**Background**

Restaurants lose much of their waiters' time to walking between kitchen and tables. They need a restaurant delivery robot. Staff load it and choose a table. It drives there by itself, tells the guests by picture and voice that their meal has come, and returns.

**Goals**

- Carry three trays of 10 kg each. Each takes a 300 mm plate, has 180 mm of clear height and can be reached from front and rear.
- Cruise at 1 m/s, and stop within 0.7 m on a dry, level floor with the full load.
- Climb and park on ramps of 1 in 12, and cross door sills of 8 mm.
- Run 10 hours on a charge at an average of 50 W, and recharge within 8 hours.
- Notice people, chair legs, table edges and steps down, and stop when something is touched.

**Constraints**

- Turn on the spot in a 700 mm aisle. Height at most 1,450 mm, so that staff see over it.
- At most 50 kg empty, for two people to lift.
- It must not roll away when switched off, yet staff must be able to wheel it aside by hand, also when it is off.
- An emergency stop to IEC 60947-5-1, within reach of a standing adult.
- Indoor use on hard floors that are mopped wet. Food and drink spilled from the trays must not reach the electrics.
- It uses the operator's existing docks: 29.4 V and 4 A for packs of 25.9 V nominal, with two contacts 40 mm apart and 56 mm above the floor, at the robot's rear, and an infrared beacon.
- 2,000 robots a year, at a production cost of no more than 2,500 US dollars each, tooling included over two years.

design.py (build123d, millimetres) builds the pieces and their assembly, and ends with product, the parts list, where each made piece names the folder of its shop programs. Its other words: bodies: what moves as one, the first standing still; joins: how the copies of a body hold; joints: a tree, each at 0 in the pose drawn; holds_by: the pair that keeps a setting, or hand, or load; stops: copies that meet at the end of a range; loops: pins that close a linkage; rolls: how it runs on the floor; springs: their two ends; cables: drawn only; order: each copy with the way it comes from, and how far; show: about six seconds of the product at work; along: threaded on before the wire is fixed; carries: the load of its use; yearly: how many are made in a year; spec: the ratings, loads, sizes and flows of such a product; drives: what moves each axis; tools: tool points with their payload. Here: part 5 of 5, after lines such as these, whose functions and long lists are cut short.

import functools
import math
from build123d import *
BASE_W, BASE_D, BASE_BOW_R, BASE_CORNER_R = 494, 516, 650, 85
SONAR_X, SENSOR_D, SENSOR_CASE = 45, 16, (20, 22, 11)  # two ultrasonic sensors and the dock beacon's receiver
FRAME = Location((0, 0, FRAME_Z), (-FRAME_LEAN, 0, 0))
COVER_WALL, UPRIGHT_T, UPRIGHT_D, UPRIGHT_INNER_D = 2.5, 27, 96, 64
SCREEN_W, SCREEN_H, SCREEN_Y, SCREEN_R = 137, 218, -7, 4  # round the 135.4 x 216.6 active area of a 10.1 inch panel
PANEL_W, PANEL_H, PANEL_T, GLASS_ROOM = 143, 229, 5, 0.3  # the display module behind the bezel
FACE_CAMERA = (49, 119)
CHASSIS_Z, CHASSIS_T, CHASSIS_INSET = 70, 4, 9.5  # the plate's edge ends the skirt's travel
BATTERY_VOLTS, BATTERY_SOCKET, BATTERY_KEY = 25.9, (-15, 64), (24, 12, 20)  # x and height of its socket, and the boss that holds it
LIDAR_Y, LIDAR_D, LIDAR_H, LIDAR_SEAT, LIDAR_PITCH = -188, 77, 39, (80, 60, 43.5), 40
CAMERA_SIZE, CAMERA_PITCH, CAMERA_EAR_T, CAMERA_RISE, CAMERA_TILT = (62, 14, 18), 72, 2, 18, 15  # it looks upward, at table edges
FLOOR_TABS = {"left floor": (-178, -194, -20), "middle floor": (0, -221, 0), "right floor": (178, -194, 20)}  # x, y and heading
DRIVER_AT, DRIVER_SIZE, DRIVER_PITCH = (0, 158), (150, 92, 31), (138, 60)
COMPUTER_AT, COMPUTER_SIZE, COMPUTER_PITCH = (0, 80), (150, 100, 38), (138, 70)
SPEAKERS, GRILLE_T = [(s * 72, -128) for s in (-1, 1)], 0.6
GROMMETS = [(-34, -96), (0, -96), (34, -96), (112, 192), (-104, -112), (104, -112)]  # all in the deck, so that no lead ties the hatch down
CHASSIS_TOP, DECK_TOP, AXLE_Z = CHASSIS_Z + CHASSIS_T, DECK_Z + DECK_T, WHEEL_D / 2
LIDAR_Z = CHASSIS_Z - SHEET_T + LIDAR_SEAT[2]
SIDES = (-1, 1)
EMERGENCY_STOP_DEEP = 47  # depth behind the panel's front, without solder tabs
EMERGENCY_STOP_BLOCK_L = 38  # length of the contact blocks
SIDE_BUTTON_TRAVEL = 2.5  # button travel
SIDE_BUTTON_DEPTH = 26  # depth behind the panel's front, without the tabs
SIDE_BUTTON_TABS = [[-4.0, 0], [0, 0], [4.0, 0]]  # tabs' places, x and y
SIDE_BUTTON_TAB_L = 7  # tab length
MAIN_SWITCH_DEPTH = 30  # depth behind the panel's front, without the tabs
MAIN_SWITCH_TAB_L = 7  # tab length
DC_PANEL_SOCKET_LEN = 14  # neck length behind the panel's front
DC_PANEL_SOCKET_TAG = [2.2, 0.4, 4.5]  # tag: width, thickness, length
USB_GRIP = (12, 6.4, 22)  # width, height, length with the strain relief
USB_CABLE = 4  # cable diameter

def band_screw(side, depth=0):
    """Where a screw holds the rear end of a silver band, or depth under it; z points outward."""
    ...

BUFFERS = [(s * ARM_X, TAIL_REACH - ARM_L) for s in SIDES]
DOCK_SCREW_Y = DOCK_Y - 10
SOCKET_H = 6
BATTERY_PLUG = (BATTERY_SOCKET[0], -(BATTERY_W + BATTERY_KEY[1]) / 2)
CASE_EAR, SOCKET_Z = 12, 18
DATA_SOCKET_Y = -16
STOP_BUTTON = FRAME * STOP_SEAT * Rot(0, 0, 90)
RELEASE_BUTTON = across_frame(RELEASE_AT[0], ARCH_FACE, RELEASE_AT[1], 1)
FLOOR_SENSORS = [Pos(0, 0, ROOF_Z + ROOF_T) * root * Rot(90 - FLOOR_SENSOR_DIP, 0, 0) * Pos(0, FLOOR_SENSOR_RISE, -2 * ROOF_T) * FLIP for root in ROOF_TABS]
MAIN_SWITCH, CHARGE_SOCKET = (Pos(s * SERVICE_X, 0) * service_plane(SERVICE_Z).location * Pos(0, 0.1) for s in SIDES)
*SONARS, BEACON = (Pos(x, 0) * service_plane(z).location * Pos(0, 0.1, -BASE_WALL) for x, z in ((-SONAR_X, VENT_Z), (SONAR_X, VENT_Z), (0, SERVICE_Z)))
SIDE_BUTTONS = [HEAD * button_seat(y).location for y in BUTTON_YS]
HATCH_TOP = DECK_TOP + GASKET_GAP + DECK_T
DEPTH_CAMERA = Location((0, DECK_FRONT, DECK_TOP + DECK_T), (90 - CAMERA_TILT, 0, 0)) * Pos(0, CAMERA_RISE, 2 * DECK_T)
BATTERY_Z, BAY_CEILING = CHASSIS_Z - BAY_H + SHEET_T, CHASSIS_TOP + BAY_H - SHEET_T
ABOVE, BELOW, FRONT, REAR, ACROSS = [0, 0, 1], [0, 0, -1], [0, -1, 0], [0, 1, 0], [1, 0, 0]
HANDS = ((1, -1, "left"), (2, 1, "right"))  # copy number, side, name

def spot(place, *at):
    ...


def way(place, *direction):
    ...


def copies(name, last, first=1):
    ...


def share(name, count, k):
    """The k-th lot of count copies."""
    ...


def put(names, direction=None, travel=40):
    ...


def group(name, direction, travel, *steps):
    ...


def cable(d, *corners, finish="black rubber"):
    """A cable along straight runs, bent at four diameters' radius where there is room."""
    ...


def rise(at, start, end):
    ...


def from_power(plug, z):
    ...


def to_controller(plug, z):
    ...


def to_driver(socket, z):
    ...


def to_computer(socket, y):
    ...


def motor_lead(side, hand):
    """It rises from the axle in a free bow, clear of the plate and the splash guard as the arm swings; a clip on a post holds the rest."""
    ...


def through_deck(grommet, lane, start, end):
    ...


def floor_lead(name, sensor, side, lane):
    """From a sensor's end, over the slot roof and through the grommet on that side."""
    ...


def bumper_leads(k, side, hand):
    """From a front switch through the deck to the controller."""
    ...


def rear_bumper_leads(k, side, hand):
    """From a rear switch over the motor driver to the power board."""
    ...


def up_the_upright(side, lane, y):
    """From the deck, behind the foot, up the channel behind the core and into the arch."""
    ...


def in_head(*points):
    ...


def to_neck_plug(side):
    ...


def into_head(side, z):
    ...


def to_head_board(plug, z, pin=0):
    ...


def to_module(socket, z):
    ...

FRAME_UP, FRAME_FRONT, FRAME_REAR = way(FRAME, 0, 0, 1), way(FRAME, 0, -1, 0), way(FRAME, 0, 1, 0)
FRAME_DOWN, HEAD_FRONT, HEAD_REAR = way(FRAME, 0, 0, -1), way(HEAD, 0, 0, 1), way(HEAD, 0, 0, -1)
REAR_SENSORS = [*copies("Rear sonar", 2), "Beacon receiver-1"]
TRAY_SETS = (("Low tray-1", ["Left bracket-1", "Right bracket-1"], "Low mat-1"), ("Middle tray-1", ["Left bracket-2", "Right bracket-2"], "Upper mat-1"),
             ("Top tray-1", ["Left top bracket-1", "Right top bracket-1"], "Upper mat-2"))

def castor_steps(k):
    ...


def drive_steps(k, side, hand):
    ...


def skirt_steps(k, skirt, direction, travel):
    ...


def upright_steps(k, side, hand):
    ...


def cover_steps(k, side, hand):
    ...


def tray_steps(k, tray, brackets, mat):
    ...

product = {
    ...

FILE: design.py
    # Rails
    #   Battery   25.9 V, 24 Ah, 60 A peak: XT60, 2 x 4 mm2, to the power board. The pack's own board reads its thermistor.
    #   Drive     25.9 V, 16 A rated, 43 A peak, to which the driver is set: 40 A fuse, two 80 A relays in series, XT60, 2 x 4 mm2, servo driver.
    #             The second relay closes first and charges the driver through 22 ohm; the controller watches the rail, and so finds a welded contact.
    #   Logic     25.9 V, 2 A: self-resetting fuse and a latching transistor; feeds both converters, the head board, the relays' coils and the stop loop.
    #             The main switch sets the latch. Pressed again, or with a tenth of the pack left, the controller shuts both computers down and then lets the latch go.
    #   Brakes    25.9 V, 1.3 A to lift and 0.3 A to hold: a self-resetting fuse of their own, live when the robot is off.
    #   12 V      2.5 A of 3 A: computer, with lidar, depth camera and speakers on it.
    #   5 V       0.5 A from the power board for the controller and its sensors; 2 A from the head board for the Android module, display and face camera.
    #   Charge    29.4 V, 4 A: socket or dock contacts, each sensed and behind its diodes, and self-resetting fuses. A live cord keeps the relays open.
    # Motors: each on one channel of the servo driver (30 A peak), by its own lead through the axle, with the cores of encoder and brake.
    #   The controller holds the robot to 1.2 m/s, and the driver's ramps to 1.5 m/s2. On slopes marked on its map the limits are 0.5 m/s,
    #   0.5 m/s2 for starts and 0.6 m/s2 for stops, quick stops included; sills are slow zones of 0.3 to 0.5 m/s.
    # Brakes: 116 N together without power, twice the loaded robot's pull on a ramp of 1 in 12. Their cores run on from each motor's plug to the power board,
    #   where the controller's transistor and the stop timer's lie in series. The release button, while it is held, bridges both, so that staff can wheel the robot away.
    # Stop button: one contact tells the controller. The other opens the driver's quick-stop input (0.8 s to rest) and starts a timer that, after 2.5 s,
    #   drops both relays and lets the brakes close. Its cable runs in the left upright, the release button's in the right one.
    # Controller: CAN to the driver, serial to the computer, relay, brake, latch and sense lines to the power board, and a lead to each floor sensor, front bumper switch and rear sonar
    #   and to the dock beacon's receiver. The floor sensors see steps and feet from 60 to 850 ahead of the skirt; a bumper switch opens after 2 mm of the skirt's travel.
    #   The rear bumper's switches plug into the power board and reach the controller over its sense lines.
    # Lidar and depth camera: USB to the computer. The lidar is plugged in below the chassis plate, on a loop of its lead.
    # Head: power in the left upright to an M8 plug, Ethernet in the right one to an RJ45 jack, both behind the arch's rear cover; the side buttons go to the head board.
    # Service: castors, battery, arms with their motors, lidar and speakers come out from below; boards and driver from above, under the lid and the hatch.
    #   With the lowest tray and its brackets off, the lid lifts 125, tilts 30 degrees and comes out between the uprights.
    #   Each skirt slides off after four screws from below, each shell after four under the lid (the rear one after the foot covers); the portal stays.
    # A lead is drawn as one sheath from socket to socket, without its end plugs, ties and service loop
    "cables": [
        cable(7, *rise(BATTERY_PLUG, BATTERY_Z + BATTERY_SOCKET[1] - SOCKET_H, 156), *from_power("battery", 156)[::-1], finish="red rubber"),
        cable(7, *from_power("drive", 160), *to_driver("drive", 160), finish="red rubber"),
        cable(3, *from_power("enable", 144), *to_driver("enable", 144), finish="yellow rubber"),
        *(motor_lead(s, hand) for _, s, hand in HANDS),
        *(cable(3, *from_power(f"{hand} brake", 138), (s * 20, 100, 138), *rise((s * (DRIVER_SIZE[0] / 2 - CASE_EAR + SOCKET_H / 2), DRIVER_AT[1]), 138, CHASSIS_TOP + SOCKET_Z + SOCKET_H))
          for _, s, hand in HANDS),
        cable(4, *from_power("release", 168), (46, 135, 168), *through_deck(3, 2, 168, 212), (150, 150, 212), (150, 76, 212), *up_the_upright(1, 1, 76),
              *(spot(RELEASE_BUTTON, 0, 0, -SIDE_BUTTON_DEPTH - SIDE_BUTTON_TAB_L - reach) for reach in (26, 0))),
        *(floor_lead(*lead) for lead in zip(FLOOR_TABS, FLOOR_SENSORS, (-1, -1, 1), (0, 2, 0))),
        *(lead for hand in HANDS for leads in (bumper_leads, rear_bumper_leads) for lead in leads(*hand)),
        cable(4, *from_power("controller", 146), *through_deck(1, 3, 170, 226), *to_controller("power", 226)),
        cable(3, *to_driver("can", 168)[::-1], *through_deck(1, 0, 168, 220), *to_controller("can", 220)),
        cable(3, *to_controller("computer", 222)[::-1], (-18, -70, 222), *to_computer("controller", -20)),
        *(cable(3, spot(sonar, 0, 0, -SENSOR_CASE[2]), spot(sonar, 0, 0, -40), (side * 62, 130, 174), *through_deck(0, 2 * k - 2, 176 - 2 * k, 212 + 6 * k), *to_controller(f"{hand} sonar", 212 + 6 * k))
          for (k, side, hand), sonar in zip(HANDS, SONARS)),
        cable(3, spot(BEACON, 0, 0, -SENSOR_CASE[2]), spot(BEACON, 0, 0, -26), (60, 150, 226), (95, 140, 226), (95, -100, 222), *to_controller("beacon", 222)),
        cable(4, *from_power("computer", 160), *through_deck(2, 3, 160, 209), *to_computer("supply", 0)),
        cable(4, *from_power("switch", 152), (-10, 130, 152), *through_deck(3, 0, 152, 214), (60, 165, 214), spot(MAIN_SWITCH, 0, 0, -70), spot(MAIN_SWITCH, 0, 0, -MAIN_SWITCH_DEPTH - MAIN_SWITCH_TAB_L)),
        cable(4, *from_power("socket", 160), (14, 130, 160), *through_deck(3, 1, 160, 205), spot(CHARGE_SOCKET, 0, 0, -45), spot(CHARGE_SOCKET, 0, 0, -DC_PANEL_SOCKET_LEN - DC_PANEL_SOCKET_TAG[2])),

        cable(4, *from_power("dock", 144), (34, 150, 144), *rise((0, DOCK_SCREW_Y), 144, CHASSIS_TOP + SOCKET_H)),
        cable(USB_CABLE, (0, LIDAR_Y + LIDAR_D / 2 + SOCKET_H + USB_GRIP[2], LIDAR_Z + SOCKET_H), (0, -100, 118), (62, -108, 118), (62, -112, 152), *through_deck(2, 2, 152, 216),
              *to_computer("lidar", -6)),
        *(cable(2.5, (x, y + 23, CHASSIS_Z + 19.2), *rise((x, -90), CHASSIS_Z + 19.2, z), *through_deck(2, k - 1, z, 226 - 3 * k), *to_computer(f"{hand} speaker", 4 * k - 20))
          for (k, _, hand), (x, y), z in zip(HANDS, SPEAKERS, (128, 140))),
        cable(4, spot(DEPTH_CAMERA, -CAMERA_SIZE[0] / 2, 0, 9), spot(DEPTH_CAMERA, -62, 0, 9), (-62, -70, 204), *to_computer("camera", -10)),
        cable(4, *from_power("stop", 142), *through_deck(0, 3, 164, 233), (-84, -39, 233), (-84, 64, 209), *up_the_upright(-1, 0, 64),
              spot(STOP_BUTTON, 5, 55, 8 - EMERGENCY_STOP_DEEP), spot(STOP_BUTTON, 5, EMERGENCY_STOP_BLOCK_L / 2 - 6, 8 - EMERGENCY_STOP_DEEP), finish="yellow rubber"),
        cable(4, *from_power("head", 152), *through_deck(0, 1, 156, 228), (-90, -45, 228), (-90, 76, 214), *up_the_upright(-1, 1, 76), *to_neck_plug(-1), finish="red rubber"),
        cable(4, *into_head(-1, -30), *to_head_board("supply", -30), finish="red rubber"),
        cable(4, (COMPUTER_SIZE[0] / 2 - CASE_EAR + SOCKET_H, COMPUTER_AT[1] + DATA_SOCKET_Y, HATCH_TOP + SOCKET_Z), *up_the_upright(1, 0, COMPUTER_AT[1] + DATA_SOCKET_Y),
              *to_neck_plug(1), finish="blue rubber"),
        cable(4, *into_head(1, -24), *to_module("data", -24), finish="blue rubber"),
        cable(3, *to_head_board("module", -30)[::-1], *to_module("supply", -30)),
        cable(1, *to_module("display", -28)[::-1], *in_head(*rise((0, SCREEN_Y), -28, -COVER_WALL - PANEL_T - 2))),  # flat cable
        cable(1, *to_module("camera", -28)[::-1], *in_head(*rise(FACE_CAMERA, -28, -COVER_WALL - SOCKET_H))),  # flat cable
        *(cable(1.3, spot(place, *tab, -SIDE_BUTTON_DEPTH - SIDE_BUTTON_TAB_L), spot(place, *tab, -reach - pin), *to_head_board(name, z - pin, pin))
          for place, name, reach, z in zip(SIDE_BUTTONS, ("lower button", "upper button"), (44, 52), (-31, -38)) for tab, pin in zip(SIDE_BUTTON_TABS, SIDES)),
    ],
    "order": [
        put("Chassis plate-1"), put(copies("Chassis nut", 20), ABOVE), put(copies("Clevis dowel", 4), ABOVE), *(step for k in range(1, 5) for step in castor_steps(k)),
        put(copies("Clevis", 2), BELOW), put(copies("Clevis screw", 4), BELOW),
        *(put([f"Buffer stud-{k}", f"Buffer-{k}"], BELOW) for k in range(1, len(BUFFERS) + 1)),
        *(step for hand in HANDS for step in drive_steps(*hand)),
        put(copies("Post", 4), ABOVE), put(copies("Post screw", 4), BELOW),
        *(put([f"Speaker {part}-{k}" for part in ("frame", "magnet", "cone", "terminals")], BELOW) for k in (1, 2)),
        put(copies("Speaker grille", 2), BELOW), put(copies("Speaker screw", 8), BELOW),
        put(["Dock block-1", *copies("Dock contact", 2)], BELOW), put(copies("Dock screw", 2), BELOW),
        *group("battery bay", ABOVE, 100, put("Battery bay-1"), put(copies("Standoff", 4), BELOW), put("Battery pad-1", BELOW)),
        put(copies("Splash guard", 2), ABOVE, 60), put(copies("Bay screw", 4), ABOVE),
        put("Power board-1", ABOVE), put(copies("Board screw", 4), ABOVE),
        put("Motor driver-1", ABOVE), put(copies("Case screw", 4), ABOVE), put(copies("Lead post", 2), ABOVE), put(copies("Lead clip", 2), ABOVE), put(copies("Lead clip screw", 2), ABOVE),
        *(put([f"Bumper switch-{k}", f"Bumper switch lever-{k}"], ABOVE) for k in range(1, 5)), put(copies("Switch screw", 8), ABOVE),
        *group("deck", ABOVE, 80, put("Deck-1"), put(copies("Clinch nut", 8), BELOW), put(copies("Foot dowel", 4), ABOVE), put(copies("Grommet", len(GROMMETS)), ABOVE),
               put("Hatch gasket-1", ABOVE), put(copies("Damper hanger", 2), BELOW), put(copies("Hanger screw", 4), ABOVE),
               *group("slot roof", BELOW, 40, put("Slot roof-1"),
                      *(step for k, sensor in enumerate(FLOOR_SENSORS, 1)
                        for step in (put(f"Floor sensor-{k}", way(sensor, 0, 0, 1)), put(share("Floor sensor screw", 2, k), way(sensor, 0, 0, -1)))),
                      put(copies("Roof post", 4), ABOVE), put(copies("Roof screw", 4), BELOW)), put(share("Roof screw", 4, 2), ABOVE),
               put("Depth camera-1", way(DEPTH_CAMERA, 0, 0, 1)), put(copies("Camera screw", 2), way(DEPTH_CAMERA, 0, 0, 1)), put(copies("Pillar", 4), ABOVE),
               put("Controller board-1", ABOVE), put(share("Board screw", 4, 2), ABOVE)),
        put(share("Post screw", 4, 2), ABOVE), *(put(f"Damper screw-{k + 2}", [side, 0, 0]) for k, side, _ in HANDS),
        *(step for hand in HANDS for step in upright_steps(*hand)), put(copies("Foot screw", 8), ABOVE),
        *group("upper shell", FRONT, 290, put("Upper shell-1"), put("Camera window-1", REAR, 10)),
        *group("rear shell", REAR, 240, put("Rear shell-1"), *(put(f"Band insert-{k}", way(band_screw(side), 0, 0, 1)) for k, side, _ in HANDS), put(REAR_SENSORS, way(BEACON, 0, 0, -1)),
               put(["Main switch-1", "Main switch button-1"], way(MAIN_SWITCH, 0, 0, 1), 50), put("Main switch nut-1", way(MAIN_SWITCH, 0, 0, -1)),
               put(["Charge socket-1", "Charge socket contacts-1"], way(MAIN_SWITCH, 0, 0, 1)), put("Charge socket nut-1", way(MAIN_SWITCH, 0, 0, -1))),
        put(copies("Shell screw", 8), ABOVE, 60),
        *(step for hand in HANDS for step in cover_steps(*hand)),
        {"group": "hatch", "steps": [put("Hatch-1"), put("Computer-1", ABOVE), put(share("Case screw", 4, 2), ABOVE)]},
        {"put": ["@hatch"], "path": [[0, 0, 3], [0, -20, 0], [0, 0, 80]]}, put(copies("Hatch screw", 4), ABOVE),
        put("Lid-1", FRAME_UP, 900), put(share("Shell screw", 4, 3), ABOVE, 80), put(copies("Well plug", 4), ABOVE),
        *group("crossbar", FRAME_FRONT, 80, put("Crossbar-1"), put("Head bracket-1", FRAME_FRONT, 60), put(copies("Head bracket screw", 4), FRAME_FRONT), put(f"Grommet-{len(GROMMETS) + 1}", HEAD_FRONT)),
        put(copies("Crossbar screw", 4), FRAME_FRONT),
        *group("arch cap", FRAME_UP, 140, put("Arch cap-1"), put(["Stop button body-1", "Stop button head-1"], way(STOP_BUTTON, 0, 0, 1)),
               *({"put": [piece], "path": [way(STOP_BUTTON, 0, 0, -back), way(FRAME, 0, 0, -120)]} for piece, back in (("Stop button nut-1", 12), ("Stop button contacts-1", 3)))),
        put(copies("Arch cap screw", 2), FRAME_UP), put("Top plate-1", FRAME_UP, 90),
        put("Arch front cover-1", FRAME_FRONT, 80),
        *group("head", HEAD_FRONT, 60, put("Head housing-1"), put(copies("Insert", 4), HEAD_REAR),
               *(put([f"Side button body-{k}", f"Side button-{k}"], way(SIDE_BUTTONS[0], 0, 0, 1)) for k in (1, 2)), put(copies("Side button nut", 2), way(SIDE_BUTTONS[0], 0, 0, -1), 35),
               put(["Android module-1", "Head board-1"], HEAD_FRONT, 70), put(copies("Head board screw", 8), HEAD_FRONT, 70),
               *group("face", HEAD_FRONT, 40, put("Bezel-1"), put(["Display-1", "Face camera-1"], HEAD_REAR),
                      *group("retainer", HEAD_REAR, 40, put("Display retainer-1"), put(copies("Display pad", 2), HEAD_FRONT)), put(copies("Retainer screw", 6), HEAD_REAR)),
               put(copies("Bezel screw", 4), HEAD_REAR, 70)),
        put(copies("Neck screw", 4), HEAD_REAR, 20), put(["Neck plug-1", "Neck coupler-1"], FRAME_REAR, 60),
        *group("arch rear cover", FRAME_REAR, 90, put("Arch rear cover-1"), put(["Release button body-1", "Release button-1"], FRAME_REAR), put("Release button nut-1", FRAME_FRONT)),
        put(copies("Arch screw", 4), FRAME_REAR, 90),
        *(step for k, pieces in enumerate(TRAY_SETS, 1) for step in tray_steps(k, *pieces)),
        *group("lidar", BELOW, 140, put("Lidar bracket-1"), put(["Lidar-1", "Lidar lamp-1"], ABOVE), put(copies("Lidar screw", 4), BELOW), put("Lidar plug-1", REAR)),
        put(copies("Lidar bracket screw", 4), BELOW),
        put("Battery-1", BELOW, 100), put("Battery bay-2", BELOW, 60), put(share("Bay screw", 4, 2), BELOW),
        *skirt_steps(1, "Skirt", FRONT, 420), *skirt_steps(2, "Rear skirt", REAR, 120),
        put(copies("Dish", 2), ABOVE, 30), put(copies("Dish cover", 2), ABOVE, 30),
    ],
    "show": [
        {"move": {"roll": 900}, "seconds": 2.6},
        {"light": True, "seconds": 0.8},
        {"move": {"upper button": SIDE_BUTTON_TRAVEL}, "seconds": 0.2},
        {"move": {"upper button": 0, "roll": 780, **{f"castor swivel {k}": 180 for k in range(1, 5)}}, "seconds": 0.7},
        {"move": {"roll": 0}, "seconds": 1.8},
    ],
    "spec": {"size": [BASE_W, None, 1300], "volts": BATTERY_VOLTS, "watts": 50, "run_hours": 10,
             "grams": 42000},
}
